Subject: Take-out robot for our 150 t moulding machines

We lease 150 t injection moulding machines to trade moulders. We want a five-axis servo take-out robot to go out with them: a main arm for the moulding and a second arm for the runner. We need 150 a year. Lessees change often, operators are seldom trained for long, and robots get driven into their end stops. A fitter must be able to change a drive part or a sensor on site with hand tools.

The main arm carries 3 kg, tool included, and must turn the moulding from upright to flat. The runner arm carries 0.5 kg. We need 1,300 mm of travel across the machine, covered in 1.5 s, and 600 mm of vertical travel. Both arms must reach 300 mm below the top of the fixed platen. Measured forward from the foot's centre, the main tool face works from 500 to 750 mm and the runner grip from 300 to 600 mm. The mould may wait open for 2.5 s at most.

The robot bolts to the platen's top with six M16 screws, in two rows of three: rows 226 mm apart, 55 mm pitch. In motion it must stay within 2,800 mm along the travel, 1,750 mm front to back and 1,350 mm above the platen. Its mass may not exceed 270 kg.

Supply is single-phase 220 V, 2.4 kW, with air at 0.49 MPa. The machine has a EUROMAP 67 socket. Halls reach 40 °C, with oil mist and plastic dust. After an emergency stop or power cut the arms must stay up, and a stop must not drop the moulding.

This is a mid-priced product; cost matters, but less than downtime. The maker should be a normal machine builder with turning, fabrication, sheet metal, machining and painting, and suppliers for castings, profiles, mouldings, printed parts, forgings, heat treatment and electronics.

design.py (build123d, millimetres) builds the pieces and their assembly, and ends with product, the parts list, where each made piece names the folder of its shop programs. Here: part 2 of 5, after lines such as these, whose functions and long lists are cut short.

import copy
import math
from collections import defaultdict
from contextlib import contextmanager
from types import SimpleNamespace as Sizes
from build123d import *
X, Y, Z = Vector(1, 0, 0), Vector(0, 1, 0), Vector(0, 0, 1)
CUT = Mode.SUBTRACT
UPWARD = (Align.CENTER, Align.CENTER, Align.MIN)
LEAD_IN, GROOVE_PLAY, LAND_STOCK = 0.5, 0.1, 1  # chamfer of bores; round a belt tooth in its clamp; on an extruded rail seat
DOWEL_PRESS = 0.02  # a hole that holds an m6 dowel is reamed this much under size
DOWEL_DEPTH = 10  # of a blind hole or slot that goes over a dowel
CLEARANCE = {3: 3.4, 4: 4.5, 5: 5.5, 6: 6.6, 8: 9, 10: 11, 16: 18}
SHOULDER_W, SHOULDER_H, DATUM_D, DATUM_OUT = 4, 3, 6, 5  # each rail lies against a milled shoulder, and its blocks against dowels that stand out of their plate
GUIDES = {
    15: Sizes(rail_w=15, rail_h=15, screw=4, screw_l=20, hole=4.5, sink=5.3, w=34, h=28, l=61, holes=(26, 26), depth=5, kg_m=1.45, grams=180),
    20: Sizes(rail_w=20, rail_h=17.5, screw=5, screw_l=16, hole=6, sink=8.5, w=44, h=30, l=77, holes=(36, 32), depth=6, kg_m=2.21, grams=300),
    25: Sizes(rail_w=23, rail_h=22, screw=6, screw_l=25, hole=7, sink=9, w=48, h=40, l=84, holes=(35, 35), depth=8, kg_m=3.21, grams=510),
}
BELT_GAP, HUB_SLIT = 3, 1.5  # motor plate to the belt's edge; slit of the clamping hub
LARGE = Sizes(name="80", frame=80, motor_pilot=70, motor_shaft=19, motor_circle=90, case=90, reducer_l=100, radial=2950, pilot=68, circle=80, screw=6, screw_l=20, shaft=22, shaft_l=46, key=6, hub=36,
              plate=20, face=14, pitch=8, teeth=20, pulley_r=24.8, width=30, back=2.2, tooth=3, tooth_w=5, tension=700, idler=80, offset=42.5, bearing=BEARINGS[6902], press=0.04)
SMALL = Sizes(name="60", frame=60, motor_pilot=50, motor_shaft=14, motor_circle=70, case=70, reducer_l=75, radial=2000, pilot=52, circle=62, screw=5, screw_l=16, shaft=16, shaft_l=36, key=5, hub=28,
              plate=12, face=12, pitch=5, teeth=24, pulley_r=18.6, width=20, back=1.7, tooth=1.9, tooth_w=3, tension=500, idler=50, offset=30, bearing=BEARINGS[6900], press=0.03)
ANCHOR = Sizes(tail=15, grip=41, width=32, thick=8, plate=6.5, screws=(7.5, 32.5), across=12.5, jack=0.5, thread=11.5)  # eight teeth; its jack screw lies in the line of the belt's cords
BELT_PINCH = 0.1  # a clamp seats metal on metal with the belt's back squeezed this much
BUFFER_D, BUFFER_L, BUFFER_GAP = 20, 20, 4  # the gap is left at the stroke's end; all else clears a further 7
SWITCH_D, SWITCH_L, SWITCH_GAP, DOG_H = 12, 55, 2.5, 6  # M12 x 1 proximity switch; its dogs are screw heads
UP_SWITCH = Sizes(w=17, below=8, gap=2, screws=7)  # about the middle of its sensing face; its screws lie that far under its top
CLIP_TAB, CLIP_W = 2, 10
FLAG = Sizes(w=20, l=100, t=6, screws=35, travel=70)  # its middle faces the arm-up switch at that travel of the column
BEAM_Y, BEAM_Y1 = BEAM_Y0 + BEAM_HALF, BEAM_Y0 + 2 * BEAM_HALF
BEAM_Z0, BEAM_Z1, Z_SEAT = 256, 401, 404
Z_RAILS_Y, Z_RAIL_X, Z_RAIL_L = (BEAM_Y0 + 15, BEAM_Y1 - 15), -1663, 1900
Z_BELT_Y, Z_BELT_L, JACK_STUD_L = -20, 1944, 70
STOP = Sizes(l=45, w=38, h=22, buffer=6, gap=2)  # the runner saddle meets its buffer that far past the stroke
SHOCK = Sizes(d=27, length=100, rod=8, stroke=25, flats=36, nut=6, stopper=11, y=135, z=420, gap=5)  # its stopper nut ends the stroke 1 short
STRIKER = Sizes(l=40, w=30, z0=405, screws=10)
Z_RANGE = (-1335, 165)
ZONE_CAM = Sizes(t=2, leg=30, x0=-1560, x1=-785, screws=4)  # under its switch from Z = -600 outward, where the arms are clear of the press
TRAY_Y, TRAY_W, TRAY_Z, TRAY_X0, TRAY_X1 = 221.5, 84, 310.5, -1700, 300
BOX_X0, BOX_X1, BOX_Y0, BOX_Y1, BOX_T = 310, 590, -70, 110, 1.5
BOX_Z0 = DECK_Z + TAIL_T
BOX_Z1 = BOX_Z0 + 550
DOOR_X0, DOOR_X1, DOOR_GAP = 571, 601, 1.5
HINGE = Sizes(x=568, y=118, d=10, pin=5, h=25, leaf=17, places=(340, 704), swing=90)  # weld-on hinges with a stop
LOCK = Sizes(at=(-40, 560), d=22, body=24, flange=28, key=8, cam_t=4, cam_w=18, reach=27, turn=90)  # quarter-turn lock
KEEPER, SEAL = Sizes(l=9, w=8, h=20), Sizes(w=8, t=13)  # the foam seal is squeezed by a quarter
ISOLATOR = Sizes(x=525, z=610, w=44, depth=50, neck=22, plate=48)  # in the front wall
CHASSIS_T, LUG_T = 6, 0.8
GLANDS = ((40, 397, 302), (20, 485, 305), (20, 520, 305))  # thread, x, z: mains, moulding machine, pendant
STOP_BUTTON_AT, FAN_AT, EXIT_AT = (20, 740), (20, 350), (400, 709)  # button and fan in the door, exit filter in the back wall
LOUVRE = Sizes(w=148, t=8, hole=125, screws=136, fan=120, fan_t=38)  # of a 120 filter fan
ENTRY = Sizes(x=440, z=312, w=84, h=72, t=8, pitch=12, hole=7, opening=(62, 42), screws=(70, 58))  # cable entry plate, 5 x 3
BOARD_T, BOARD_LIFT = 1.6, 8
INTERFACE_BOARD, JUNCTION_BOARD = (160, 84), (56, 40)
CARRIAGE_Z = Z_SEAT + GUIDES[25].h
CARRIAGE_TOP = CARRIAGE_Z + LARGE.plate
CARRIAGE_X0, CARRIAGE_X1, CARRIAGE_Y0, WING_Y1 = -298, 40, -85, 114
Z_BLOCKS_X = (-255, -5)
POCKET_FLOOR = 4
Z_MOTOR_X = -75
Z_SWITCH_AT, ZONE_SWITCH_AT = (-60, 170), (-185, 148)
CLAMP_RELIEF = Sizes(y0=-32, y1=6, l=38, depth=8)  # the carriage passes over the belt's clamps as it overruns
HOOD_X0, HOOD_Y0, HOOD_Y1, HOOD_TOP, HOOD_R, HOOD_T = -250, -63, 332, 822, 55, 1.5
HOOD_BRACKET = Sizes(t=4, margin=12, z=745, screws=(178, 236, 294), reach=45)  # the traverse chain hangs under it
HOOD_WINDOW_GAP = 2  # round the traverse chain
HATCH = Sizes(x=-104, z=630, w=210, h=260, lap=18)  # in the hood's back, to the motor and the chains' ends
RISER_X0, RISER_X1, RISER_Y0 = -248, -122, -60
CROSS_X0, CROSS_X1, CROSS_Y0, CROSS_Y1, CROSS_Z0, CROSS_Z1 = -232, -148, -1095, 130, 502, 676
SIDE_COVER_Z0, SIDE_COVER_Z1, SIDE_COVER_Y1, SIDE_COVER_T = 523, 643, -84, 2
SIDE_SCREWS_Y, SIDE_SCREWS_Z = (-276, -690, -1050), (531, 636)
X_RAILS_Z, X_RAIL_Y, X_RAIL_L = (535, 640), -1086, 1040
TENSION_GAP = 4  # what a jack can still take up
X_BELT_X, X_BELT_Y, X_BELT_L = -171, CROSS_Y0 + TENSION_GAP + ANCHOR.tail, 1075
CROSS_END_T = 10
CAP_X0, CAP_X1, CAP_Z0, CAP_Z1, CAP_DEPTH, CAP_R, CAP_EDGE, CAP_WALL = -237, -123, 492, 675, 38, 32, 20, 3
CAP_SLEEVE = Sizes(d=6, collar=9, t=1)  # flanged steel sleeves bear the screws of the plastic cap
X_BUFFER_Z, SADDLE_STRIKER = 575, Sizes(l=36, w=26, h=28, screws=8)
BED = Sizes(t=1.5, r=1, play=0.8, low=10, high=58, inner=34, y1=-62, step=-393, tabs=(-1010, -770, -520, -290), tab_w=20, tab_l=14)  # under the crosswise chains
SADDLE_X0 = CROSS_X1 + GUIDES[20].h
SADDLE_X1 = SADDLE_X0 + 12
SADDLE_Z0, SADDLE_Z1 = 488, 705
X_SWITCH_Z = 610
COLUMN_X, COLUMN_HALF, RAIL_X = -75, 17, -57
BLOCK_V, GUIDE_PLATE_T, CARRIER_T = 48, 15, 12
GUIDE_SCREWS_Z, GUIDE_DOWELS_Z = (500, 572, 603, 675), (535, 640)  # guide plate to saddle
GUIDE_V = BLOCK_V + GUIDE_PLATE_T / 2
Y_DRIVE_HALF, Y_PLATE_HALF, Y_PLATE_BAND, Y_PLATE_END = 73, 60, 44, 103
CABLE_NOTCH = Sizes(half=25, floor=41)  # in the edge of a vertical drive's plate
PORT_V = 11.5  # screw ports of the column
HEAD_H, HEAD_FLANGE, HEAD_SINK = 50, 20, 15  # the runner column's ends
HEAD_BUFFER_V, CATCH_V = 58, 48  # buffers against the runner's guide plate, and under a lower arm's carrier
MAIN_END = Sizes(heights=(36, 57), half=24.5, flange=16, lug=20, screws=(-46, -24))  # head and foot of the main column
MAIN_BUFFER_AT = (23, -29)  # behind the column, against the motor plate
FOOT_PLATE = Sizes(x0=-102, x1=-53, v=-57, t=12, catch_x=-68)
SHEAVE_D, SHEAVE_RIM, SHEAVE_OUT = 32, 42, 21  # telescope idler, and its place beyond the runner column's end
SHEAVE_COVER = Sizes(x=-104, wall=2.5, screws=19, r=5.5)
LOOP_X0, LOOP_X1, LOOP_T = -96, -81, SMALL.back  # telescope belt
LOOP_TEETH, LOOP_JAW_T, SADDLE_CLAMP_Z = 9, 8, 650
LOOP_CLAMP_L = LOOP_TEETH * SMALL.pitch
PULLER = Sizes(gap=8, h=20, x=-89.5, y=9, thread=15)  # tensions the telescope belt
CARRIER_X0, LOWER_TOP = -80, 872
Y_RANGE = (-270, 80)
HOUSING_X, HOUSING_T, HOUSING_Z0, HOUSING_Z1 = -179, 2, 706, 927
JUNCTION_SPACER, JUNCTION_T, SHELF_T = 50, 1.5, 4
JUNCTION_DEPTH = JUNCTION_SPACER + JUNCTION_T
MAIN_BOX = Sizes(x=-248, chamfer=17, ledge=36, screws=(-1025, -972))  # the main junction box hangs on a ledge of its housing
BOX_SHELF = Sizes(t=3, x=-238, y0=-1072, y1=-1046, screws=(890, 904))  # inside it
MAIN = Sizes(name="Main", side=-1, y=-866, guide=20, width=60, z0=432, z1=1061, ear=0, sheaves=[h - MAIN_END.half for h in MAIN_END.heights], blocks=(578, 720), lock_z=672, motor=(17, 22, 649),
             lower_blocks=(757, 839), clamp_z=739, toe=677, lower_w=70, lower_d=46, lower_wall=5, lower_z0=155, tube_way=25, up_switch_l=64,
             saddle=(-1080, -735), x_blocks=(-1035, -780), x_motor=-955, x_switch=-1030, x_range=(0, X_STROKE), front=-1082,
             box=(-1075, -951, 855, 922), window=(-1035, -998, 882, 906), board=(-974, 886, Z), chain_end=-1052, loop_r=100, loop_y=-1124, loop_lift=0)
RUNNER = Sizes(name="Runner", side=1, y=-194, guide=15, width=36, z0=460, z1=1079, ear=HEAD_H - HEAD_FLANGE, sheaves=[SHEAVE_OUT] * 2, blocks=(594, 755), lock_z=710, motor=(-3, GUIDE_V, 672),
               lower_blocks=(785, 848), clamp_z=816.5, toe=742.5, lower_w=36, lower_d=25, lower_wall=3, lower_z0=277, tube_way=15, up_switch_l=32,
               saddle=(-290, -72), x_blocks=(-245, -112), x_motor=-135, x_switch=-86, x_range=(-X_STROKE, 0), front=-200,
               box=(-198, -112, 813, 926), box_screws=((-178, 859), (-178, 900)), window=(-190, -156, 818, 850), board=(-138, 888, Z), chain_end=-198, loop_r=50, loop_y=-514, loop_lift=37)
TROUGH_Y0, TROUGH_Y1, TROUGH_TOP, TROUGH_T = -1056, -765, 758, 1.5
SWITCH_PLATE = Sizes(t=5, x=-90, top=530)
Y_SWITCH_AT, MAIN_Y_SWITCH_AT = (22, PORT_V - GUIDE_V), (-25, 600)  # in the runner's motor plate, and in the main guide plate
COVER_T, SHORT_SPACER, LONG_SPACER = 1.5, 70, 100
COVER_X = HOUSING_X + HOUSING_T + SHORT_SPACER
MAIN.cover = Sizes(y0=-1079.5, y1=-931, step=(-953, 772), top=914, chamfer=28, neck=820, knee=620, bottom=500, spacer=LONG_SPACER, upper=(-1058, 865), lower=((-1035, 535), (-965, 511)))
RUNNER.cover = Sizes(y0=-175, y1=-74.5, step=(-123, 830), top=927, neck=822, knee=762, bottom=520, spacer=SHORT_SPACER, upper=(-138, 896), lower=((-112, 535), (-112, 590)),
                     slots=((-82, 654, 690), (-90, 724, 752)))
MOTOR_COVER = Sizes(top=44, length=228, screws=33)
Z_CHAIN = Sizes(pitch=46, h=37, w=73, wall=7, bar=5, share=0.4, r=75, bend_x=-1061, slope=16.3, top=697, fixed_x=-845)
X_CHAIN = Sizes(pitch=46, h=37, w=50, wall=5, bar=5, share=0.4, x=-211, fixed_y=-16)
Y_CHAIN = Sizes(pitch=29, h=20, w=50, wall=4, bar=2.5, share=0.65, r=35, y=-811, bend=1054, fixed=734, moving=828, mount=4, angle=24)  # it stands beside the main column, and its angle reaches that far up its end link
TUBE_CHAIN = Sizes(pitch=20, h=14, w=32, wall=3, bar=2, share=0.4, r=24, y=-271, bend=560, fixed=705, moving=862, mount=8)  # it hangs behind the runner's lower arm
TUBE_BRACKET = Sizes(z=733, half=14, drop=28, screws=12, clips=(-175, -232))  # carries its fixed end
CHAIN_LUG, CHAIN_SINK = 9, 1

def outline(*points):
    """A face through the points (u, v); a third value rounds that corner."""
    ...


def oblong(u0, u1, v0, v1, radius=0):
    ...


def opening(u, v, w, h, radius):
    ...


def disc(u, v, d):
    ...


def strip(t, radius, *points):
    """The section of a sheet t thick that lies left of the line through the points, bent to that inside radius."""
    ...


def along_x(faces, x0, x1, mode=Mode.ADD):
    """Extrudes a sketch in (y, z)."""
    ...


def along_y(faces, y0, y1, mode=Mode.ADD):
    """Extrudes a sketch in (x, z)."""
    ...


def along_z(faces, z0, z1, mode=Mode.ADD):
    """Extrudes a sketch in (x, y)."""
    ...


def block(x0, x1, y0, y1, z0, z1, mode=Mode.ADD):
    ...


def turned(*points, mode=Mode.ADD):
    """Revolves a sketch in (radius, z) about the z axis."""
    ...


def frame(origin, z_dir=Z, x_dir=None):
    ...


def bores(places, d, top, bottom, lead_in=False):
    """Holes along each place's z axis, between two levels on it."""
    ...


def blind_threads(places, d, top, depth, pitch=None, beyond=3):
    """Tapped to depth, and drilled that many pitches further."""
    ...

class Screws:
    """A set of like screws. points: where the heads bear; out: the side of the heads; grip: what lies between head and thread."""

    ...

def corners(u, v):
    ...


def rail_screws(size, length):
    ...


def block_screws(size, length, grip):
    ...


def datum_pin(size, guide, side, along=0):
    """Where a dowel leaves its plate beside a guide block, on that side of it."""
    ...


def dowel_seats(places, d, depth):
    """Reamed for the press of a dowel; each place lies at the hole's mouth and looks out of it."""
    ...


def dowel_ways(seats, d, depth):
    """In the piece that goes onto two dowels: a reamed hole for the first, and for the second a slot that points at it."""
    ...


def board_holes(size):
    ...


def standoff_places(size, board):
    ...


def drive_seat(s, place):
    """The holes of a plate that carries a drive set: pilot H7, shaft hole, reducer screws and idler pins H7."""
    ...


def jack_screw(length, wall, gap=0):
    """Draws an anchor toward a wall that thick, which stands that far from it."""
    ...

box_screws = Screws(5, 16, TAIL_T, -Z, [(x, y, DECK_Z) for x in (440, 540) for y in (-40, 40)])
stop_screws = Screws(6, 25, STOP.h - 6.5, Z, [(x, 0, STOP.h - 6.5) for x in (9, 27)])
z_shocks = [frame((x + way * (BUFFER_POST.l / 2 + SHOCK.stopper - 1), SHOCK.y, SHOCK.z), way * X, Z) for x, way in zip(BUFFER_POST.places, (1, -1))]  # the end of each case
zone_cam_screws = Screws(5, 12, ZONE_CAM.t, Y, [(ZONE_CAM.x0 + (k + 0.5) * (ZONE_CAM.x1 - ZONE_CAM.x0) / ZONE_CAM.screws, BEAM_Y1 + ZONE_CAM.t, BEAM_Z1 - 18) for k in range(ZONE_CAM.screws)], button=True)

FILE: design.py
def make_zone_cam():
    """Its tab is the dog at the outer end of the stroke."""
    c, edge, dog = ZONE_CAM, ZONE_SWITCH_AT[1] + 10, Z_SWITCH_AT[0] + Z_RANGE[0]
    with BuildPart() as cam:
        along_x(strip(c.t, c.t, (edge, BEAM_Z1), (BEAM_Y1, BEAM_Z1), (BEAM_Y1, BEAM_Z1 - c.leg)), c.x0, c.x1)
        block(dog - 20, dog + 20, edge, Z_SWITCH_AT[1] + 10, BEAM_Z1 - c.t, BEAM_Z1)
        zone_cam_screws.clear()
    return cam.part


# ---------------------------------------------------------------- Control box

CHASSIS_X, CHASSIS_Y = BOX_X0 + BOX_T + CHASSIS_T, BOX_Y1 - BOX_T - CHASSIS_T
TAB, TAB_T = 12, 3
UNITS = {
    "Servo drive 400 W": (42, 150, 140), "Servo drive 750 W": (46, 150, 150), "Power supply": (97, 130, 30), "Breaker": (36, 80, 70), "Mains filter": (44, 80, 45), "Contactor": (45, 76, 85),
    "Safety relay": (22.5, 99, 114), "Motion controller": (84, 150, 26), "Valve island": (50, 130, 50), "Runner valve": (18, 60, 28), "Earth bar": (10, 50, 14),
}
BAYS_Y, SHELVES_Z, SIDE_BAY_X = (-37, 17, 71), (669, 469, 304), 532  # 10 beside each drive, and 50 above and below it
CABINET = {"X1": ("Servo drive 400 W", 0, 0), "Z": ("Servo drive 750 W", 1, 0), "Y1": ("Servo drive 400 W", 0, 1), "Y2": ("Servo drive 400 W", 1, 1), "X2": ("Servo drive 400 W", 2, 1),
           "filter": ("Mains filter", 0, 2), "breaker": ("Breaker", 1, 2), "contactor": ("Contactor", 2, 2)}
cabinet = {role: (name, frame((CHASSIS_X, BAYS_Y[bay], SHELVES_Z[shelf]), X, Y)) for role, (name, bay, shelf) in CABINET.items()}
cabinet.update({role: ("Safety relay", frame((CHASSIS_X, 61.2 + k * 22.6, SHELVES_Z[0] - 25), X, Y)) for k, role in enumerate(("stop relay", "guard relay"))})
cabinet.update(earth=("Earth bar", frame((CHASSIS_X, BAYS_Y[1], 369), X, Z)), supply=("Power supply", frame((SIDE_BAY_X, CHASSIS_Y, 520), -Y, X)),
               controller=("Motion controller", frame((SIDE_BAY_X, CHASSIS_Y, 697), -Y, X)))
interface_board = frame((SIDE_BAY_X, CHASSIS_Y - BOARD_LIFT, 350), -Y, Z)
chassis_screws = Screws(4, 6, BOX_T, -X, [(BOX_X0, y, z) for y in (-10, 44) for z in (275, 770)], button=True)
glands = [(d, frame((x, BOX_Y0, z), -Y, X)) for d, x, z in GLANDS]
stop_button, fan = (frame((DOOR_X1, *at), X, Y) for at in (STOP_BUTTON_AT, FAN_AT))
exit_filter, entry_plate = (frame((x, BOX_Y1, z), Y, -X) for x, z in (EXIT_AT, (ENTRY.x, ENTRY.z)))
DOOR_Y0, DOOR_Y1, DOOR_Z0, DOOR_Z1 = (edge + side * (DOOR_GAP + BOX_T) for edge, side in ((BOX_Y0, -1), (BOX_Y1, 1), (BOX_Z0, -1), (BOX_Z1, 1)))
hinges = [Pos(HINGE.x, HINGE.y, z) for z in HINGE.places]
door_lock = frame((DOOR_X1, *LOCK.at), X, -Y)
CAM_SEAT = -LOCK.body - 0.1
cam_screw = Screws(5, 12, 0.3, -Z, [(0, 0, CAM_SEAT - LOCK.cam_t)], button=True)
keeper = Pos(DOOR_X1 + CAM_SEAT, BOX_Y0 + BOX_T, LOCK.at[1])
isolator = frame((ISOLATOR.x, BOX_Y0, ISOLATOR.z), -Y, X)
louvre_screws = Screws(4, 16, LOUVRE.t + BOX_T, Z, [(x, y, LOUVRE.t) for x, y in corners(LOUVRE.screws, LOUVRE.screws)], button=True)
fan_screws = Screws(4, 16, LOUVRE.t, Z, [place.position for place in louvre_screws.places], button=True).at(fan)
entry_screws = Screws(4, 16, ENTRY.t + BOX_T, Z, [(x, y, ENTRY.t) for x, y in corners(*ENTRY.screws)], button=True)
GROMMET_T = 1.5
shell_earth, door_earth = frame((460, 85, BOX_Z0), Z, X), frame((DOOR_X1, 0, 460), -X, Y)
earth_screw = Screws(5, 12, BOX_T, -Z, [(0, 0, 0)], button=True)


def unit_screws(name):
    return Screws(4, 8, TAB_T, Z, [(0, side * (UNITS[name][1] + TAB) / 2, TAB_T) for side in (-1, 1)])


def make_unit(name):
    """A bought drive, switchgear or valve unit, with its row of terminals or ports in front."""
    w, h, d = UNITS[name]
    with BuildPart() as unit:
        block(1 - w / 2, w / 2 - 1, -h / 2 - TAB, h / 2 + TAB, 0, TAB_T)
        along_z(oblong(-w / 2, w / 2, -h / 2, h / 2, 2), TAB_T, d - 8)
        along_z([oblong(2 - w / 2, w / 2 - 2, (k - 0.4) * h / 5, (k + 0.4) * h / 5) for k in range(-2, 3)], d - 8, d)
        unit_screws(name).clear()
    return unit.part


def slots(centre, count, pitch, length, width):
    return [oblong(centre[0] - length / 2, centre[0] + length / 2, v - width / 2, v + width / 2, width / 2) for v in (centre[1] + (k - (count - 1) / 2) * pitch for k in range(count))]


def back_openings():
    """Air enters low in the door, and crosses the drives on its way up to the exit filter."""
    return [opening(*EXIT_AT, LOUVRE.hole, LOUVRE.hole, 20), opening(ENTRY.x, ENTRY.z, *ENTRY.opening, 6)]


def make_box_shell():
    with BuildPart() as shell:
        along_x(strip(BOX_T, BOX_T, (BOX_Y1, BOX_Z1), (BOX_Y0, BOX_Z1), (BOX_Y0, BOX_Z0), (BOX_Y1, BOX_Z0)), BOX_X0, BOX_X1)
        earth_screw.at(shell_earth).clear()
        box_screws.clinch(BOX_T)
        for d, place in (*glands, (ISOLATOR.neck, isolator)):
            bores([place], d + 0.5, 0, -BOX_T)
    return shell.part


def make_box_wall():
    y0, z0, z1 = BOX_Y0 + BOX_T, BOX_Z0 + BOX_T, BOX_Z1 - BOX_T
    with BuildPart() as wall:
        along_z(strip(BOX_T, BOX_T, (BOX_X1, BOX_Y1), (BOX_X0, BOX_Y1), (BOX_X0, y0)), z0, z1)
        along_x([outline((y0, z), (y0 + 2, z), (y0, z + rise)) for z, rise in ((z0, 2), (z1, -2))], BOX_X0, BOX_X0 + BOX_T, CUT)
        along_y(back_openings(), BOX_Y1 - BOX_T, BOX_Y1, CUT)
        for screws in (chassis_screws, louvre_screws.at(exit_filter), entry_screws.at(entry_plate)):
            screws.clear()
    return wall.part


def make_box_door():
    """A pan; its lower lip is short, so that it is hung on its hinges from above."""
    y0, y1, z0, z1, relief = DOOR_Y0, DOOR_Y1, DOOR_Z0, DOOR_Z1, 2 * BOX_T + 1
    with BuildPart() as door:
        along_y(strip(BOX_T, BOX_T, (BOX_X1 + 1, z0), (DOOR_X1, z0), (DOOR_X1, z1), (DOOR_X0, z1)), y0 + relief, y1 - relief)
        along_z(strip(BOX_T, BOX_T, (DOOR_X0, y0), (DOOR_X1, y0), (DOOR_X1, y1), (DOOR_X0, y1)), z0 + relief, z1 - relief)
        along_x([opening(*FAN_AT, LOUVRE.hole, LOUVRE.hole, 20), disc(*STOP_BUTTON_AT, 22.5), disc(*LOCK.at, LOCK.d + 0.5)], DOOR_X1 - BOX_T, DOOR_X1, CUT)
        fan_screws.clinch(BOX_T)
        earth_screw.at(door_earth).clear()
    return door.part


def make_door_seal():
    """Drawn as thick as it is before the box's edge presses into it."""
    x, out, inward = DOOR_X1 - BOX_T, 0.5, SEAL.w - 0.5
    with BuildPart() as seal:
        along_x(oblong(BOX_Y0 - out, BOX_Y1 + out, BOX_Z0 - out, BOX_Z1 + out), x - SEAL.t, x)
        along_x(oblong(BOX_Y0 + inward, BOX_Y1 - inward, BOX_Z0 + inward, BOX_Z1 - inward), x - SEAL.t, x, CUT)
    return seal.part


def make_hinge_post():
    """The half of a hinge that is welded to the box: a knuckle, and a horn on which the open door stops."""
    h, r, wall = HINGE, HINGE.d / 2, BOX_Y1 - HINGE.y
    with BuildPart() as post:
        along_z(disc(0, 0, h.d), -h.h, 0)
        along_z(outline((0, wall), (0, 2.5 * r), (-h.pin, 2.5 * r), (-h.leaf, wall)), -h.h, 0)
        block(-h.pin, 0, r + 0.5, 2.5 * r, 0, h.h / 2)
        along_z(disc(0, 0, h.pin - DOWEL_PRESS), -h.h, 0, CUT)
    return post.part


def make_hinge_cap():
    h = HINGE
    with BuildPart() as cap:
        along_z(disc(0, 0, h.d), 0, h.h)
        block(0, h.leaf, DOOR_Y1 - h.y, 0, 0, h.h)
        along_z(disc(0, 0, h.pin + 0.2), 0, h.h, CUT)
    return cap.part


def make_hinge_pin():
    h, r, top = HINGE, HINGE.pin / 2, HINGE.h + 0.5
    with BuildPart() as pin:
        turned((0, 2 - h.h), (r - LEAD_IN, 2 - h.h), (r, 3 - h.h), (r, top), (h.d / 2, top), (h.d / 2, top + 3, 2), (0, top + 3))
    return pin.part


def make_lock_case():
    """Its flange lies on z = 0; a recess in it lets the insert's lug make a quarter turn."""
    k, r = LOCK, LOCK.d / 2
    with BuildPart() as case:
        turned((6.05, -k.body), (r, -k.body), (r, 0), (k.flange / 2, 0), (k.flange / 2, 5, 2), (9.5, 5), (9.5, -2), (6.05, -2))
        along_z(outline((-8.5, 0), (-8.5, -8.5, 8.5), (8.5, -8.5, 8.5), (8.5, 0)), -6, -2, CUT)
    return case.part


def make_lock_insert():
    """With a square for the key in front, and one for the cam behind."""
    k = LOCK
    with BuildPart() as insert:
        turned((0, CAM_SEAT), (6, CAM_SEAT), (6, -2), (9.3, -2), (9.3, 0), (0, 0))
        along_z(outline((0, 0), (0, -8.3), (8.3, -8.3, 8.3), (8.3, 0)), -5.5, -2)
        along_z(opening(0, 0, k.key, k.key, 0.5), CAM_SEAT - k.cam_t + cam_screw.grip, 5)
        cam_screw.tap(through=15)
    return insert.part


def make_lock_cam():
    k = LOCK
    with BuildPart() as cam:
        along_z(oblong(-k.cam_w / 2, k.reach, -k.cam_w / 2, k.cam_w / 2, 4), CAM_SEAT - k.cam_t, CAM_SEAT)
        chamfer(cam.faces().sort_by(Axis.Z)[-1].outer_wire().edges(), 1.5)
        along_z(opening(0, 0, k.key + 0.1, k.key + 0.1, 0.5), CAM_SEAT - k.cam_t, CAM_SEAT, CUT)
    return cam.part


def make_lock_keeper():
    """The cam rides up its slope and draws the door onto the seal."""
    k = KEEPER
    with BuildPart() as catch:
        along_y(outline((0, -k.h / 2), (k.l, -k.h / 2), (k.l, k.h / 2), (2, k.h / 2), (0, 2)), 0, k.w)
    return catch.part


def make_isolator():
    """Its threaded neck passes the wall, whose outside lies on z = 0."""
    s = ISOLATOR
    with BuildPart() as switch:
        along_z(opening(0, 0, s.w, s.w + 16, 3), -BOX_T - s.depth, -BOX_T)
        along_z(disc(0, 0, s.neck), -BOX_T, 9)
    return switch.part


def make_isolator_handle():
    s = ISOLATOR
    with BuildPart() as handle:
        turned((s.neck / 2, 0), (s.plate / 2, 0), (s.plate / 2, 8, 2), (18, 8), (18, 16, 2), (0, 16), (0, 11), (s.neck / 2, 11))
        along_z(opening(0, 0, 10, 34, 4), 16, 30)
        along_x(disc(0, 23, 7), -5, 5, CUT)  # for a padlock
    return handle.part


def make_chassis():
    x, y = BOX_X0 + BOX_T, BOX_Y1 - BOX_T
    with BuildPart() as chassis:
        along_z(strip(CHASSIS_T, 1.5 * CHASSIS_T, (BOX_X1 - 4, y), (x, y), (x, BOX_Y0 + BOX_T + KEEPER.w + 0.5)), BOX_Z0 + 5, BOX_Z1 - 6)
        along_y(back_openings(), CHASSIS_Y, y, CUT)
        for screws in (chassis_screws, louvre_screws.at(exit_filter), entry_screws.at(entry_plate)):
            screws.tap(through=CHASSIS_T)
        for name, place in cabinet.values():
            unit_screws(name).at(place).tap(through=CHASSIS_T)
        bores(standoff_places(INTERFACE_BOARD, interface_board), 4.2, 0, -CHASSIS_T)
    return chassis.part


def make_board(size):
    with BuildPart() as board:
        block(-size[0] / 2, size[0] / 2, -size[1] / 2, size[1] / 2, 0, BOARD_T)
        along_z([disc(x, y, 3.2) for x, y in board_holes(size)], 0, BOARD_T, CUT)
    return board.part


def louvre():
    """Its slats shed drips, and the filter mat behind them is not drawn"""
    w, t = LOUVRE.w, LOUVRE.t
    along_z(opening(0, 0, w, w, 5), 0, t)
    along_x([outline((y, 0), (y - 8, t), (y - 1, t), (y + 7, 0)) for y in range(-48, 50, 12)], -52, 52, CUT)
    louvre_screws.clear()


def make_exit_filter():
    with BuildPart() as grille:
        louvre()
    return grille.part


def make_fan():
    w, t = LOUVRE.fan, LOUVRE.fan_t
    with BuildPart() as unit:
        louvre()
        along_z(opening(0, 0, w, w, 18), -t, 0)
        along_z(disc(0, 0, w - 4), -t, 0, CUT)
        along_z(disc(0, 0, 48), -t, -4)
        along_z([opening(0, 0, w - 2, 5, 0), opening(0, 0, 5, w - 2, 0)], -t, 4 - t)
    return unit.part


def make_entry_plate():
    """A membrane grips and seals each cable."""
    with BuildPart() as plate:
        along_z(opening(0, 0, ENTRY.w, ENTRY.h, 6), 0, ENTRY.t)
        with GridLocations(ENTRY.pitch, ENTRY.pitch, 5, 3):
            Cylinder(ENTRY.hole / 2, ENTRY.t, align=UPWARD, mode=CUT)
        entry_screws.clear()
    return plate.part


def make_gland(d):
    """Its sizes go with its thread."""
    with BuildPart() as gland:
        along_z(hexagon(1.25 * d), 0, d / 4)
        turned((0, -9), (d / 2, -9), (d / 2, 0.4 * d), (0.62 * d, 0.4 * d), (0.62 * d, d), (0.45 * d, 1.25 * d), (0, 1.25 * d))
        along_z(disc(0, 0, d / 2), -9, 1.25 * d, CUT)
    return gland.part


def make_stop_button():
    with BuildPart() as button:
        turned((0, -45), (10, -45), (10, -14), (11, -14), (11, 0), (15, 0), (15, 12), (9, 12), (9, 18), (20, 18), (20, 24), (12, 30), (0, 31))
    return button.part


# ---------------------------------------------------------------- Carriage and its cover

HOOD_X1 = CARRIAGE_X1 + HOOD_T
HOOD_Z0 = CARRIAGE_Z + 4
z_drive = Pos(Z_MOTOR_X, Z_BELT_Y + LARGE.offset, CARRIAGE_Z)
z_blocks = [frame((x, y, Z_SEAT), Z, X) for x in Z_BLOCKS_X for y in Z_RAILS_Y]
z_datums = [datum_pin(25, guide, -1, along) for guide, along in zip(z_blocks[1::2], (-26, 26))]
z_block_screws = block_screws(25, 20, LARGE.plate - 6.5).at(*z_blocks)
z_switches = [Pos(*at, BEAM_Z1 + SWITCH_GAP) for at in (Z_SWITCH_AT, ZONE_SWITCH_AT)]
strikers = [Pos(shock.position.X + way * (SHOCK.stroke + SHOCK.gap + STRIKER.l / 2) - travel, SHOCK.y, 0) for shock, way, travel in zip(z_shocks, (1, -1), Z_RANGE)]
striker_screws = Screws(8, 25, LARGE.plate - 8.5, Z, [(side * STRIKER.screws, 0, CARRIAGE_TOP - 8.5) for side in (-1, 1)])
riser_screws = Screws(8, 55, CROSS_Z0 - CARRIAGE_TOP, Z, [(x, y, CROSS_Z0) for x in (RISER_X0 + 8, RISER_X1 - 12) for y in (5, 60, 118)])
cross_screws = Screws(10, 40, CROSS_Z0 - CARRIAGE_TOP - 11, -Z, [(x, y, CARRIAGE_TOP + 11) for x in (-200, -170) for y in (-40, 35, 110)])
riser_dowels = [Pos(-152, y, CARRIAGE_TOP) for y in (-48, 85)]
cross_dowels = [Pos(-185, y, CROSS_Z0) for y in (-52, 122)]
EDGE_Z = CARRIAGE_Z + LARGE.plate / 2
hood_screws = [Screws(4, 10, HOOD_T, X, [(HOOD_X1, y, EDGE_Z) for y in (-45, 130, 300)], button=True), Screws(4, 10, HOOD_T, -X, [(HOOD_X0, y, EDGE_Z) for y in (158, 300)], button=True)]
hood_bracket_screws = Screws(4, 8, HOOD_T, -X, [(HOOD_X0, y, HOOD_BRACKET.z) for y in HOOD_BRACKET.screws], button=True)
hatch_screws = Screws(4, 8, HOOD_T, Y, [(HATCH.x + x, HOOD_Y1 + HOOD_T, HATCH.z + z) for x, z in corners(HATCH.w + HATCH.lap, HATCH.h + HATCH.lap)], button=True)


def make_carriage_plate():
    x0, y1, relief = HOOD_X0 + HOOD_T, HOOD_Y1 - HOOD_T, CLAMP_RELIEF
    with BuildPart() as plate:
        along_z(outline((CARRIAGE_X0, CARRIAGE_Y0, 6), (CARRIAGE_X1, CARRIAGE_Y0, 6), (CARRIAGE_X1, y1, 6), (x0, y1, 6), (x0, WING_Y1, 9), (CARRIAGE_X0, WING_Y1, 6)), CARRIAGE_Z, CARRIAGE_TOP)
        along_z(oblong(x0 + 40, CARRIAGE_X1 - 40, 190, y1 - 35, 20), CARRIAGE_Z + POCKET_FLOOR, CARRIAGE_TOP, CUT)  # lightening pocket
        along_z([oblong(x - relief.l, x + relief.l, relief.y0, relief.y1, 7) for x in (CARRIAGE_X0, CARRIAGE_X1)], CARRIAGE_Z, CARRIAGE_Z + relief.depth, CUT)
        drive_seat(LARGE, z_drive)
        z_block_screws.clear(sink=6.5)
        striker_screws.at(*strikers).clear(sink=8.5)
        riser_screws.tap(through=LARGE.plate)
        dowel_seats(z_datums, DATUM_D, LARGE.plate)
        dowel_seats(riser_dowels, 8, LARGE.plate)
        along_z([disc(*at, SWITCH_D) for at in (Z_SWITCH_AT, ZONE_SWITCH_AT)], CARRIAGE_Z, CARRIAGE_TOP, CUT)
        for screws in hood_screws:
            screws.tap()
    return plate.part


def make_striker():
    with BuildPart() as striker:
        along_z(oblong(-STRIKER.l / 2, STRIKER.l / 2, -STRIKER.w / 2, STRIKER.w / 2, 2), STRIKER.z0, CARRIAGE_Z)
        striker_screws.tap()
    return striker.part


def make_riser():
    with BuildPart() as riser:
        along_z(oblong(RISER_X0, RISER_X1, RISER_Y0, CROSS_Y1, 4), CARRIAGE_TOP, CROSS_Z0)
        riser_screws.clear()
        cross_screws.clear(sink=11)
        dowel_ways(riser_dowels, 8, DOWEL_DEPTH)
        dowel_seats(cross_dowels, 8, CROSS_Z0 - CARRIAGE_TOP)
    return riser.part


def make_hood():
    """The traverse chain runs straight in through a window of its wall."""
    with BuildPart() as hood:
        along_y(strip(HOOD_T, HOOD_R - HOOD_T, (HOOD_X1, HOOD_Z0), (HOOD_X1, HOOD_TOP), (HOOD_X0, HOOD_TOP), (HOOD_X0, HOOD_Z0)), HOOD_Y0, HOOD_Y1)
        block(HOOD_X0, HOOD_X0 + HOOD_T, HOOD_Y0, WING_Y1 + 10, HOOD_Z0, CARRIAGE_TOP + 1, CUT)
        block(CARRIAGE_X1, HOOD_X1, CLAMP_RELIEF.y0, CLAMP_RELIEF.y1, HOOD_Z0, CARRIAGE_Z + CLAMP_RELIEF.depth + 1, CUT)
        along_x(opening(TRAY_Y, Z_CHAIN.top, Z_CHAIN.w + 2 * HOOD_WINDOW_GAP, Z_CHAIN.h + 2 * HOOD_WINDOW_GAP, 2), HOOD_X0, HOOD_X0 + HOOD_T, CUT)
        for screws in (*hood_screws, hood_bracket_screws):
            screws.clear()
    return hood.part


def make_hood_bracket():
    """An angle inside the hood, above its window."""
    b, x = HOOD_BRACKET, HOOD_X0 + HOOD_T
    with BuildPart() as bracket:
        along_y(strip(b.t, b.t, (x, b.z + b.margin), (x, Z_CHAIN.top + Z_CHAIN.h / 2), (x + b.reach, Z_CHAIN.top + Z_CHAIN.h / 2)), b.screws[0] - b.margin, b.screws[-1] + b.margin)
        for screws in (hood_bracket_screws, z_chain_moving_screws):
            screws.tap(through=b.t)
    return bracket.part


def hood_end(z0):
    x0, top, r = HOOD_X0 + HOOD_T, HOOD_TOP - HOOD_T, HOOD_R - HOOD_T
    return outline((x0, z0), (CARRIAGE_X1, z0), (CARRIAGE_X1, top, r), (x0, top, r))


def make_hood_front():
    with BuildPart() as front:
        along_y(hood_end(CARRIAGE_TOP + 1), HOOD_Y0, HOOD_Y0 + HOOD_T)
        along_y(oblong(CROSS_X0 - 8, SADDLE_X1 + 6, CARRIAGE_Z, 756, 5), HOOD_Y0, HOOD_Y0 + HOOD_T, CUT)
    return front.part


def make_hood_back():
    with BuildPart() as back:
        along_y(hood_end(HOOD_Z0), HOOD_Y1 - HOOD_T, HOOD_Y1)
        along_y(opening(HATCH.x, HATCH.z, HATCH.w, HATCH.h, 20), HOOD_Y1 - HOOD_T, HOOD_Y1, CUT)
        hatch_screws.clinch(HOOD_T)
    return back.part


def make_hood_hatch():
    """Its slots vent the traverse motor."""
    with BuildPart() as hatch:
        along_y(opening(HATCH.x, HATCH.z, HATCH.w + 2 * HATCH.lap, HATCH.h + 2 * HATCH.lap, 8), HOOD_Y1, HOOD_Y1 + HOOD_T)
        along_y(slots((HATCH.x, HATCH.z + 70), 8, 12, 150, 5), HOOD_Y1, HOOD_Y1 + HOOD_T, CUT)
        hatch_screws.clear()
    return hatch.part


# ---------------------------------------------------------------- Crosswise beam

CROSS_FACE = CROSS_X1 - 1.5  # between the rail lands
CROSS_WALL, CROSS_FLOOR, CROSS_ROOF, CROSS_WEB = 10, 14, 8, (605, 615)
x_rails = [frame((CROSS_X1, X_RAIL_Y, z), X, Y) for z in X_RAILS_Z]
x_rail_screws = rail_screws(20, X_RAIL_L).at(*x_rails)
side_screws = Screws(4, 8, SIDE_COVER_T, -X, [(CROSS_X0 - SIDE_COVER_T, y, z) for y in SIDE_SCREWS_Y for z in SIDE_SCREWS_Z], button=True)
CROSS_END_Y = CROSS_Y0 - CROSS_END_T
cross_end_screws = Screws(5, 20, CROSS_END_T, -Y, [(x, CROSS_END_Y, z) for x in (-200, -165) for z in (CROSS_Z0 + CROSS_FLOOR / 2, sum(CROSS_WEB) / 2)])
CAP_GRIP = CAP_WALL + CAP_SLEEVE.t
cap_screws = [Screws(4, 10, CAP_GRIP, -Z, [((CAP_X0 + CAP_X1) / 2, CROSS_Y0 - 5, CAP_Z0 - CAP_SLEEVE.t)], button=True),
              Screws(4, 10, CAP_GRIP, X, [(CAP_X1 + CAP_SLEEVE.t, CROSS_Y0 - 5, z) for z in (590, 630)], button=True)]
X_BELT_Z = SADDLE_Z1 - BELT_GAP - SMALL.width / 2
x_belt = frame((X_BELT_X, X_BELT_Y, X_BELT_Z), -Z, Y)
x_anchors = [x_belt, x_belt * Pos(X_BELT_L, 0, 0) * Rot(0, 180, 0)]
X_JACK_X = X_BELT_X + ANCHOR.jack
EAR_X0, EAR_X1 = X_JACK_X - 9, X_JACK_X + 9
POST_Y0, POST_L, POST_W, POST_TOP = X_BELT_Y + X_BELT_L + ANCHOR.tail, 30, 30, 704
x_jacks = [jack_screw(20, CROSS_END_T, TENSION_GAP).at(x_anchors[0]), jack_screw(40, POST_L).at(x_anchors[1])]
post_screws = Screws(5, 35, POST_TOP - CROSS_Z1, Z, [(X_JACK_X + x, POST_Y0 + 21, POST_TOP) for x in (-8, 8)])

x_stop = frame((CROSS_FACE, RUNNER.saddle[1] + STOP.gap + BUFFER_L + STOP.l, X_BUFFER_Z + STOP.buffer), X, -Y)
x_end_buffer = frame((CROSS_X1 + 12, CROSS_Y0, X_BUFFER_Z), Y)
x_dogs = Screws(6, 8, 0, X, [(CROSS_FACE, arm.x_switch + travel, X_SWITCH_Z) for arm in (MAIN, RUNNER) for travel in arm.x_range])
BED_X0, BED_X1 = (X_CHAIN.x + side * (X_CHAIN.w / 2 + BED.play + BED.t) for side in (-1, 1))
bed_screws = Screws(4, 8, BED.t, Z, [(BED_X1 + BED.tab_l / 2 - 2, y, CROSS_Z1 + BED.t) for y in BED.tabs], button=True)


def cross_section(stock=0.0):
    edge, top = GUIDES[20].rail_w / 2, CROSS_X1 + SHOULDER_H
    land = ((CROSS_FACE, -edge - SHOULDER_W), (top, -edge - SHOULDER_W), (top, stock / 2 - edge), (CROSS_X1 + stock, stock / 2 - edge), (CROSS_X1 + stock, 14), (CROSS_FACE, 14))
    lands = [(x, rail + z) for rail in X_RAILS_Z for x, z in land]
    outer = [(CROSS_FACE, CROSS_Z0, 1), *lands, (CROSS_FACE, CROSS_Z1, 1), (CROSS_X0 + 14, CROSS_Z1, 12), (CROSS_X0, CROSS_Z1 - 22, 36), (CROSS_X0, CROSS_Z0 + 19, 4), (CROSS_X0 + 18, CROSS_Z0, 4)]
    x0, x1, z0, z1 = CROSS_X0 + 6, CROSS_X1 - CROSS_WALL, CROSS_Z0 + CROSS_FLOOR, CROSS_Z1 - CROSS_ROOF
    lower = [(x1, z0, 3), (x1, CROSS_WEB[0], 3), (x0, CROSS_WEB[0], 3), (x0, z0 + 8, 3), (x0 + 8, z0, 3)]
    upper = [(x1, CROSS_WEB[1], 3), (x1, z1, 3), (x0 + 10, z1, 6), (x0, z1 - 16, 30), (x0, CROSS_WEB[1], 3)]
    return outer, lower, upper


def make_crosswise_beam():
    outer, *voids = cross_section()
    with BuildPart() as beam:
        along_y(outline(*outer), CROSS_Y0, CROSS_Y1)
        along_y([outline(*void) for void in voids], CROSS_Y0, CROSS_Y1, CUT)
        for screws in (x_rail_screws, stop_screws.at(x_stop)):
            screws.tap(through=CROSS_WALL)
        x_dogs.tap()
        dowel_ways(cross_dowels, 8, CROSS_FLOOR)
        side_screws.tap(through=7)
        cross_screws.tap(through=CROSS_FLOOR)
        post_screws.tap(through=CROSS_ROOF + 1)
        for screws in (x_chain_inner_screws, bed_screws):
            screws.tap(through=CROSS_ROOF)
        cross_end_screws.tap()
    return beam.part


def make_chain_bed():
    """A channel that bears and guides both crosswise chains; its lips are high where one chain lies on the other, and tabs in the inner lip screw it down."""
    b, z, gap = BED, CROSS_Z1, BED.tab_w / 2 + 3
    ends = [CROSS_Y0, *[y + side * gap for y in b.tabs for side in (-1, 1)], b.y1]
    with BuildPart() as bed:
        block(BED_X0 + b.t + b.r, BED_X1 - b.t - b.r, CROSS_Y0, b.y1 + 3, z, z + b.t)
        block(BED_X0, BED_X1, b.y1 + 3, X_CHAIN.fixed_y, z, z + b.t)
        for y0, y1, lip in ((CROSS_Y0, b.step, b.low), (b.step, b.y1, b.high)):
            along_y(strip(b.t, b.r, (BED_X0, z + lip), (BED_X0, z), (X_CHAIN.x, z)), y0, y1)
        for y0, y1 in zip(ends[::2], ends[1::2]):
            along_y(strip(b.t, b.r, (X_CHAIN.x, z), (BED_X1, z), (BED_X1, z + (b.high if y0 > RUNNER.loop_y else b.inner))), y0, y1)
        along_z([oblong(X_CHAIN.x, BED_X1 + b.tab_l - 2, y - b.tab_w / 2, y + b.tab_w / 2, 2) for y in b.tabs], z, z + b.t)
        for screws in (bed_screws, x_chain_inner_screws):
            screws.clear()
        x_chain_outer_screws.clinch(b.t)
    return bed.part


def make_side_cover():
    with BuildPart() as cover:
        along_x(oblong(CROSS_Y0, SIDE_COVER_Y1, SIDE_COVER_Z0, SIDE_COVER_Z1), CROSS_X0 - SIDE_COVER_T, CROSS_X0)
        side_screws.clear()
    return cover.part


def make_crosswise_end():
    x0, x1, z0, z1, r = CAP_X0 + CAP_WALL + 0.5, CAP_X1 - CAP_WALL, CAP_Z0 + CAP_WALL, CAP_Z1 - CAP_WALL - 0.5, CAP_R - CAP_WALL + 1
    with BuildPart() as plate:
        along_y(outline((x0, z0, r), (x1, z0, r), (x1, z1, r), (EAR_X1, z1, 5.5), (EAR_X1, POST_TOP, 3), (EAR_X0, POST_TOP, 3), (EAR_X0, z1, 5.5), (x0, z1, r)), CROSS_END_Y, CROSS_Y0)
        cross_end_screws.clear()
        x_jacks[0].clear()
        blind_threads([x_end_buffer], 5, 0, CROSS_END_T)
        for screws in cap_screws:
            screws.tap()
    return plate.part


def cap_form(inset):
    with BuildPart() as form:
        along_y(oblong(CAP_X0 + inset, CAP_X1 - inset, CAP_Z0 + inset, CAP_Z1 - inset, CAP_R - inset), CROSS_Y0 - CAP_DEPTH + inset, CROSS_Y0)
        fillet(form.faces().sort_by(Axis.Y)[0].edges(), CAP_EDGE - inset)
    return form.part


def make_end_cap():
    outside, inside = cap_form(0), cap_form(CAP_WALL)
    with BuildPart() as cap:
        add(outside)
        add(inside, mode=CUT)
        block(EAR_X0 - 7, EAR_X1 + 7, CROSS_END_Y - 0.5, CROSS_Y0, CAP_Z1 - CAP_WALL - 1, CAP_Z1, CUT)
        for screws in cap_screws:
            bores(screws.places, CAP_SLEEVE.d + 0.4, 0, -CAP_GRIP)
    return cap.part


def make_cap_sleeve():
    s, bore = CAP_SLEEVE, CLEARANCE[4] / 2
    with BuildPart() as sleeve:
        turned((bore, 0), (s.collar / 2, 0), (s.collar / 2, -s.t), (s.d / 2, -s.t), (s.d / 2, -CAP_GRIP), (bore, -CAP_GRIP))
    return sleeve.part


def make_belt_post():
    with BuildPart() as post:
        along_z(oblong(X_JACK_X - POST_W / 2, X_JACK_X + POST_W / 2, POST_Y0, POST_Y0 + POST_L, 2), CROSS_Z1, POST_TOP)
        post_screws.clear()
        x_jacks[1].clear()
    return post.part


# ---------------------------------------------------------------- Saddles and arms: the runner arm is the main arm's slimmer mirror image

X_MOTOR_X = X_BELT_X + SMALL.offset
SADDLE_MID = (SADDLE_X0 + SADDLE_X1) / 2
LOWER_V = BLOCK_V + CARRIER_T
LOOP_V = SHEAVE_D / 2 + SMALL.tooth + LOOP_T
LOOP_SEAT = LOOP_T - BELT_PINCH
JAW_SCREW_X = -100.5
SPACER_STUD, SPACER_THREAD = 6, 10
x_plate_screws = Screws(6, 25, SMALL.plate, Z, [(u, SADDLE_MID - X_MOTOR_X, SMALL.plate) for u in (-54, -42, 42, 54)])
housing_screws = Screws(4, 10, HOUSING_T, -Y, [(u, HOUSING_X - X_MOTOR_X, SMALL.plate / 2) for u in (-46, 46)], button=True)
X_PLATE_END = RUNNER.x_motor - RUNNER.front - HOUSING_T
flange_screws = Screws(4, 8, HOUSING_T, X, [(X_PLATE_END + HOUSING_T, x - X_MOTOR_X, SMALL.plate / 2) for x in (-160, -143)], button=True)
jaw_screws = Screws(4, 20, LOOP_JAW_T, -Y, [(JAW_SCREW_X, -LOOP_SEAT - LOOP_JAW_T, z) for z in (-15, 0, 15)])
saddle_clamp_screws = Screws(5, 16, 6.5, -X, [(SADDLE_X1 - 6.5, 6, z) for z in (-7.5, 7.5)])
carrier_clamp_screws = Screws(5, 30, 19.5, -X, [(CARRIER_X0 - 19.5, BLOCK_V + CARRIER_T / 2 - LOOP_V, z) for z in (-11, 11)])
shelf_screws = Screws(4, 8, SHELF_T, -Y, [(x - X_CHAIN.x, -SHELF_T, -20) for x in (-163, -149)], button=True)
clip_screw = Screws(4, 8, CLIP_TAB, Z, [(0, 0, CLIP_TAB)], button=True)
notch_clip = frame((-14, CABLE_NOTCH.floor, SMALL.plate / 2), Y, X)
motor_cover_screws = [Screws(4, 8, COVER_T, side * Y, [(u, side * (Y_PLATE_HALF + COVER_T), SMALL.plate / 2) for u in (-MOTOR_COVER.screws, MOTOR_COVER.screws)], button=True) for side in (-1, 1)]


def end_screws_of(arm):
    """Hold a head or a foot on its column."""
    if arm is MAIN:
        return Screws(5, 30, MAIN_END.flange, Z, [(x, side * PORT_V, MAIN_END.flange) for x in MAIN_END.screws for side in (-1, 1)])
    return Screws(5, 50, HEAD_H - HEAD_SINK, Z, [(RAIL_X + x, v, HEAD_H - HEAD_SINK) for x, v in corners(22, 2 * PORT_V)])


def end_buffers(arm, foot):
    """One ends the column's stroke; the second on the runner's foot catches the lower arm if its belt lets go."""
    hand = arm.ends[foot][0]
    if arm is MAIN:
        return [frame((MAIN_BUFFER_AT[0], hand * MAIN_BUFFER_AT[1], 0), -Z)]
    return [frame((RAIL_X, hand * HEAD_BUFFER_V, 0), -Z), frame((RAIL_X, -hand * CATCH_V, BUFFER_L), -Z)][:1 + foot]


def sheave_pin(arm, foot):
    return frame((COLUMN_X, 0, arm.sheaves[foot]), -X, Z)


def puller_axis(end):
    """On an end face of the carrier clamp."""
    return frame((PULLER.x, PULLER.y, end * LOOP_CLAMP_L / 2), end * Z, X)


foot_plate_screws = Screws(5, 20, FOOT_PLATE.t, Z, [(COLUMN_X + MAIN_END.lug / 2, side * PORT_V, MAIN_END.heights[1] + FOOT_PLATE.t) for side in (-1, 1)])
foot_catch = frame((FOOT_PLATE.catch_x, MAIN.side * CATCH_V, MAIN_END.heights[1]), -Z)
sheave_cover_screws = Screws(3, 30, 24, Z, [(SHEAVE_COVER.screws, side * SHEAVE_COVER.screws, 24) for side in (-1, 1)])
puller_screw = Screws(8, 65, LOOP_CLAMP_L + PULLER.gap, Z, [(0, 0, LOOP_CLAMP_L + PULLER.gap)])
striker_saddle_screws = Screws(6, 20, 5.5, X, [(SADDLE_X0 + 5.5, side * SADDLE_STRIKER.screws, 0) for side in (-1, 1)])
flag_screws = Screws(4, 8, FLAG.t - 4, Z, [(0, side * FLAG.screws, FLAG.t - 4) for side in (-1, 1)])


def up_switch_screws(arm, length, grip):
    """A switch's origin lies on its back, behind the middle of its sensing face, with y upward."""
    return Screws(3, length, grip, -Z, [(x, arm.up_switch_l - UP_SWITCH.below - UP_SWITCH.screws, -grip) for x in (-4.5, 4.5)], button=True)


def lay_out(arm):
    """Places and screws of one arm. Column, guide plate and lower arm are drawn about the column's middle in y."""
    s, g = arm.side, GUIDES[arm.guide]
    arm.origin = Pos(0, arm.y, 0)
    arm.seat = BLOCK_V - g.h
    arm.rail_l = arm.z1 - arm.z0 - 4
    arm.rails = [frame((RAIL_X, side * arm.seat, arm.z0 + 2), side * Y, Z) for side in (s, -s)]
    arm.rail_screws = rail_screws(arm.guide, arm.rail_l).at(*arm.rails)
    arm.front_blocks = [frame((RAIL_X, s * arm.seat, z), s * Y, Z) for z in arm.blocks]
    arm.back_blocks = [frame((RAIL_X, -s * arm.seat, z), -s * Y, Z) for z in arm.lower_blocks]
    arm.guide_datums = [datum_pin(arm.guide, guide, -s) for guide in arm.front_blocks]
    arm.lock = frame((RAIL_X, s * BLOCK_V, arm.lock_z), -s * Y)
    arm.guide_screws = block_screws(arm.guide, 20, GUIDE_PLATE_T).at(*arm.front_blocks)
    arm.carrier_screws = block_screws(arm.guide, 12, CARRIER_T - g.screw - 0.5).at(*arm.back_blocks)
    arm.ends = [(s, Pos(0, 0, arm.z1)), (-s, Pos(0, 0, arm.z0) * Rot(180, 0, 0))]
    middle = sum(arm.lower_blocks) / 2
    arm.lower_screws = Screws(5, 12, arm.lower_wall, -s * Y, [(RAIL_X, -s * (LOWER_V + arm.lower_wall), z) for z in (arm.lower_blocks[0], middle, arm.lower_blocks[1])])
    arm.lower_dowels = [frame((RAIL_X, -s * LOWER_V, z), -s * Y) for z in (arm.lower_blocks[0] - 28, arm.lower_blocks[1] + 13)]
    arm.lower_y = -s * (LOWER_V + arm.lower_d / 2)
    arm.saddle_clamp = frame((0, s * LOOP_V, SADDLE_CLAMP_Z), s * Z, X)
    arm.carrier_clamp = frame((0, -s * LOOP_V, arm.clamp_z), -s * Z, X)
    arm.puller = Pos(0, 0, LOOP_CLAMP_L + PULLER.gap) * arm.carrier_clamp
    arm.motor_x, arm.motor_v, arm.motor_z = arm.motor
    arm.y_drive = frame((arm.motor_x, s * arm.motor_v, arm.motor_z), X, -s * Z)
    arm.motor_cover = frame(arm.y_drive.position, X, Z)
    arm.y_plate_screws = Screws(6, 25, SMALL.plate, Z, [(u, GUIDE_V - arm.motor_v, SMALL.plate) for u in (-94, -81, 81, 94)])
    arm.struck = (arm.z0 + Y_RANGE[1] + BUFFER_L + BUFFER_GAP, arm.z1 + Y_RANGE[0] - BUFFER_L - BUFFER_GAP)
    if arm is MAIN:
        dog, out, plate = Vector(MAIN_Y_SWITCH_AT[0], s * COLUMN_HALF, MAIN_Y_SWITCH_AT[1]), s * Y, BLOCK_V + GUIDE_PLATE_T - COLUMN_HALF
    else:
        dog, out, plate = Vector(COLUMN_X + arm.width, s * PORT_V, arm.motor_z - Y_SWITCH_AT[0]), X, arm.motor_x + SMALL.plate - COLUMN_X - arm.width
    arm.y_switch_place, arm.y_switch_nut = frame(dog + out * (DOG_H + SWITCH_GAP), out), plate - DOG_H - SWITCH_GAP
    arm.dogs = Screws(6, 8, 0, out, [dog - Z * travel for travel in Y_RANGE])
    overhang = arm.ear - ANCHOR.tail
    arm.belt_x, arm.belt_v, arm.belt_l = arm.motor_x - BELT_GAP - SMALL.width / 2, arm.motor_v - SMALL.offset, arm.z1 - arm.z0 + 2 * overhang - TENSION_GAP
    arm.belt = frame((arm.belt_x, s * arm.belt_v, arm.z0 - overhang), -s * X, Z)
    arm.anchors = [arm.belt, arm.belt * Pos(arm.belt_l, 0, 0) * Rot(0, 180, 0)]
    arm.jacks = [(jack_screw(25, MAIN_END.flange) if arm is MAIN else jack_screw(30, HEAD_FLANGE)).at(arm.anchors[0]), jack_screw(30, HEAD_FLANGE, TENSION_GAP).at(arm.anchors[1])]
    arm.plate_screws = Screws(6, 20, 5.5, -X, [(SADDLE_X1 - 5.5, s * GUIDE_V, z) for z in GUIDE_SCREWS_Z])
    arm.plate_dowels = [frame((SADDLE_X1, s * GUIDE_V, z), -X) for z in GUIDE_DOWELS_Z]
    arm.saddle_blocks = [frame((CROSS_X1, y, z), X, Y) for y in arm.x_blocks for z in X_RAILS_Z]
    arm.saddle_screws = block_screws(20, 12, 6.5).at(*arm.saddle_blocks)
    arm.saddle_datums = [datum_pin(20, guide, 1) for guide in arm.saddle_blocks[1::2]]
    struck = x_end_buffer.position.Y + BUFFER_L + BUFFER_GAP if arm is MAIN else arm.saddle[1]
    arm.striker = Pos(0, struck - s * SADDLE_STRIKER.l / 2, X_BUFFER_Z)
    arm.x_drive = frame((X_MOTOR_X, arm.x_motor, SADDLE_Z1), Z, -Y)
    arm.valve = ("Valve island", frame((SADDLE_X1, -975, 600), X, Y)) if arm is MAIN else ("Runner valve", frame((SADDLE_X1, arm.x_blocks[1], 650), X, Y))
    arm.plug_turn = 90 + 90 * s  # the crosswise motor's plugs look away from the column
    arm.x_switch_place = frame((CROSS_FACE + DOG_H + SWITCH_GAP, arm.x_switch, X_SWITCH_Z), X)
    arm.chain_z = CROSS_Z1 + BED.t + arm.loop_lift + X_CHAIN.h / 2
    arm.shelf_z = arm.chain_z + 2 * arm.loop_r - X_CHAIN.h / 2
    chain_screws_y = arm.chain_end - (10 if arm is MAIN else 32)
    arm.chain_screws = Screws(4, 40, X_CHAIN.h - CHAIN_SINK, Z, [(X_CHAIN.x + side * (X_CHAIN.w - CHAIN_LUG) / 2, chain_screws_y, arm.shelf_z + X_CHAIN.h - CHAIN_SINK) for side in (-1, 1)])
    c = arm.cover
    arm.wall_spacers = Screws(4, SPACER_STUD, 0, X, [(HOUSING_X + HOUSING_T, *c.upper)])
    arm.saddle_spacers = Screws(4, SPACER_STUD, 0, X, [(SADDLE_X1, *at) for at in c.lower])
    arm.cover_screws = Screws(4, 8, COVER_T, X, [(x + COVER_T, *at) for x, spots in ((COVER_X, [c.upper]), (SADDLE_X1 + c.spacer, c.lower)) for at in spots], button=True)
    y0, y1, z0, z1 = arm.window
    arm.window_place, arm.window_size = frame((HOUSING_X, (y0 + y1) / 2, (z0 + z1) / 2), -X, Y), (y1 - y0 + 2 * GROMMET_T, z1 - z0 + 2 * GROMMET_T)
    arm.board_place = frame((HOUSING_X - BOARD_LIFT, *arm.board[:2]), -X, arm.board[2])


lay_out(MAIN)
lay_out(RUNNER)
MAIN_LOWER_Y = MAIN.y + MAIN.lower_y
shield_screws = Screws(5, 12, HOUSING_T, -Y, [(SADDLE_MID, MAIN.front, z) for z in (510, 560, 680)], button=True)
ejector_screws = Screws(4, 10, HOUSING_T, -Y, [(x, MAIN.front, 571) for x in (-45, -20)], button=True)
trough_screws = Screws(4, 10, TROUGH_T, Z, [(SADDLE_MID, y, SADDLE_Z1 + TROUGH_T) for y in (-852, -882)], button=True)
switch_plate_screws = Screws(4, 16, SWITCH_PLATE.t, Y, [(SADDLE_MID, MAIN.saddle[1] + SWITCH_PLATE.t, z) for z in (497, 520)], button=True)
saddle_buffer = frame((SADDLE_MID, MAIN.saddle[1], X_BUFFER_Z), Y)
SWITCH_PAD_T = COLUMN_X - FLAG.t - UP_SWITCH.gap - UP_SWITCH.w - SADDLE_X1
MAIN.up_switch = frame((COLUMN_X + FLAG.w / 2 + 3, MAIN.saddle[1], 368), -Y, X)
RUNNER.up_switch = frame((SADDLE_X1 + SWITCH_PAD_T, RUNNER.y + RUNNER.lower_y, 675), X, Y)
MAIN.up_screws, RUNNER.up_screws = up_switch_screws(MAIN, 12, SWITCH_PLATE.t), up_switch_screws(RUNNER, 25, SWITCH_PAD_T + SADDLE_X1 - SADDLE_X0)
MAIN.flag, RUNNER.flag = (arm.up_switch * Pos(0, -2 * FLAG.travel, UP_SWITCH.w + UP_SWITCH.gap + FLAG.t) * Rot(0, 180, 0) for arm in (MAIN, RUNNER))
MAIN.lead_clips = [frame((SADDLE_X0, y, SADDLE_Z0 + 17), -X, -Z) for y in (-762, -895, -990)]
RUNNER.lead_clips = [frame((SADDLE_MID, -222, SADDLE_Z1), Z, -X)]
guide_clip = frame((-58, MAIN.y - BLOCK_V - GUIDE_PLATE_T, MAIN.motor_z + notch_clip.position.X), -Y, Z)
runner_shelf = Pos(X_CHAIN.x, RUNNER.front, RUNNER.shelf_z)
runner_spacers = Screws(4, SPACER_STUD, 0, -X, [(HOUSING_X, y, z) for y, z in RUNNER.box_screws])
RUNNER.junction_screws = Screws(4, 8, JUNCTION_T, -X, [(HOUSING_X - JUNCTION_DEPTH, y, z) for y, z in RUNNER.box_screws], button=True)
MAIN.junction_screws = Screws(4, 8, JUNCTION_T, Z, [(HOUSING_X - MAIN_BOX.ledge + 9, y, MAIN.box[3]) for y in MAIN_BOX.screws], button=True)
RUNNER.shelf_screws = shelf_screws.at(runner_shelf)
MAIN.shelf_screws = Screws(4, 8, BOX_SHELF.t, -X, [(HOUSING_X - BOX_SHELF.t, (BOX_SHELF.y0 + BOX_SHELF.y1) / 2, z) for z in BOX_SHELF.screws], button=True)
Y_CHAIN_X = [CARRIER_X0 - Y_CHAIN.mount - Y_CHAIN.h / 2 - k * Y_CHAIN.r for k in (2, 0)]
TUBE_CHAIN_X = [COLUMN_X + RUNNER.lower_w + TUBE_CHAIN.mount + TUBE_CHAIN.h / 2 + k * TUBE_CHAIN.r for k in (2, 0)]
chain_foot_screws = Screws(5, 16, Y_CHAIN.mount, Z, [(SADDLE_MID, Y_CHAIN.y + side * 14, SADDLE_Z1 + Y_CHAIN.mount) for side in (-1, 1)])
chain_plate_screws = Screws(4, 12, Y_CHAIN.mount, -X, [(CARRIER_X0 - Y_CHAIN.mount, MAIN.y + BLOCK_V + CARRIER_T / 2, z) for z in (790, 806)], button=True)
TUBE_BRACKET_X = RUNNER.motor_x + SMALL.plate + TUBE_CHAIN.mount
tube_bracket_screws = Screws(5, 16, TUBE_CHAIN.mount, X, [(TUBE_BRACKET_X, RUNNER.y + RUNNER.motor_v + side * TUBE_BRACKET.screws, TUBE_BRACKET.z) for side in (-1, 1)], button=True)
tube_clips = [frame((TUBE_BRACKET_X, y, TUBE_BRACKET.z - 8), X, Z) for y in TUBE_BRACKET.clips]
tube_pad_screws = Screws(4, 8, 4, X, [(COLUMN_X + RUNNER.lower_w + 4, RUNNER.y + RUNNER.lower_y, TUBE_CHAIN.moving - drop) for drop in (24, 40)])


def make_x_motor_plate():
    with BuildPart() as plate:
        along_z(oblong(-60, X_PLATE_END, HOUSING_X + HOUSING_T - X_MOTOR_X, SADDLE_X1 - X_MOTOR_X, 3), 0, SMALL.plate)
        drive_seat(SMALL, Pos())
        x_plate_screws.clear()
        housing_screws.tap()
        flange_screws.tap()
    return plate.part


def make_y_motor_plate(arm):
    """The belt's anchors pass beside its ends, and the motor's cables through its notch. On the main arm two horns meet the column's buffers."""
    w, band, end, n = Y_PLATE_HALF, Y_PLATE_BAND, Y_PLATE_END, CABLE_NOTCH
    foot = GUIDE_V - arm.motor_v
    halves = []
    for horn in (arm.struck[1] - arm.motor_z, arm.motor_z - arm.struck[0]):
        if arm is MAIN:
            half = [(horn, -w, 2), (horn, -42, 2), (64, -42, 7), (64, -15, 7), (end, foot - 13, 5), (end, foot + 13, 5), (band, w, 4)]
        else:
            half = [(band, -w, 4), (66, -13, 10), (end, -13, 5), (end, 13, 5), (56, 24, 10), (band, w, 4)]
        halves.append([*half, (n.half, w, 1), (n.half, n.floor, 5.2)])
    with BuildPart() as plate:
        along_z(outline(*halves[0], *[(-u, v, r) for u, v, r in halves[1][::-1]]), 0, SMALL.plate)
        drive_seat(SMALL, Pos())
        arm.y_plate_screws.clear()
        for screws in (*motor_cover_screws, clip_screw.at(notch_clip)):
            screws.tap()
        if arm is RUNNER:
            along_z(disc(*Y_SWITCH_AT, SWITCH_D), 0, SMALL.plate, CUT)
            tube_bracket_screws.at((arm.origin * arm.y_drive).inverse()).tap(through=SMALL.plate)
    return plate.part
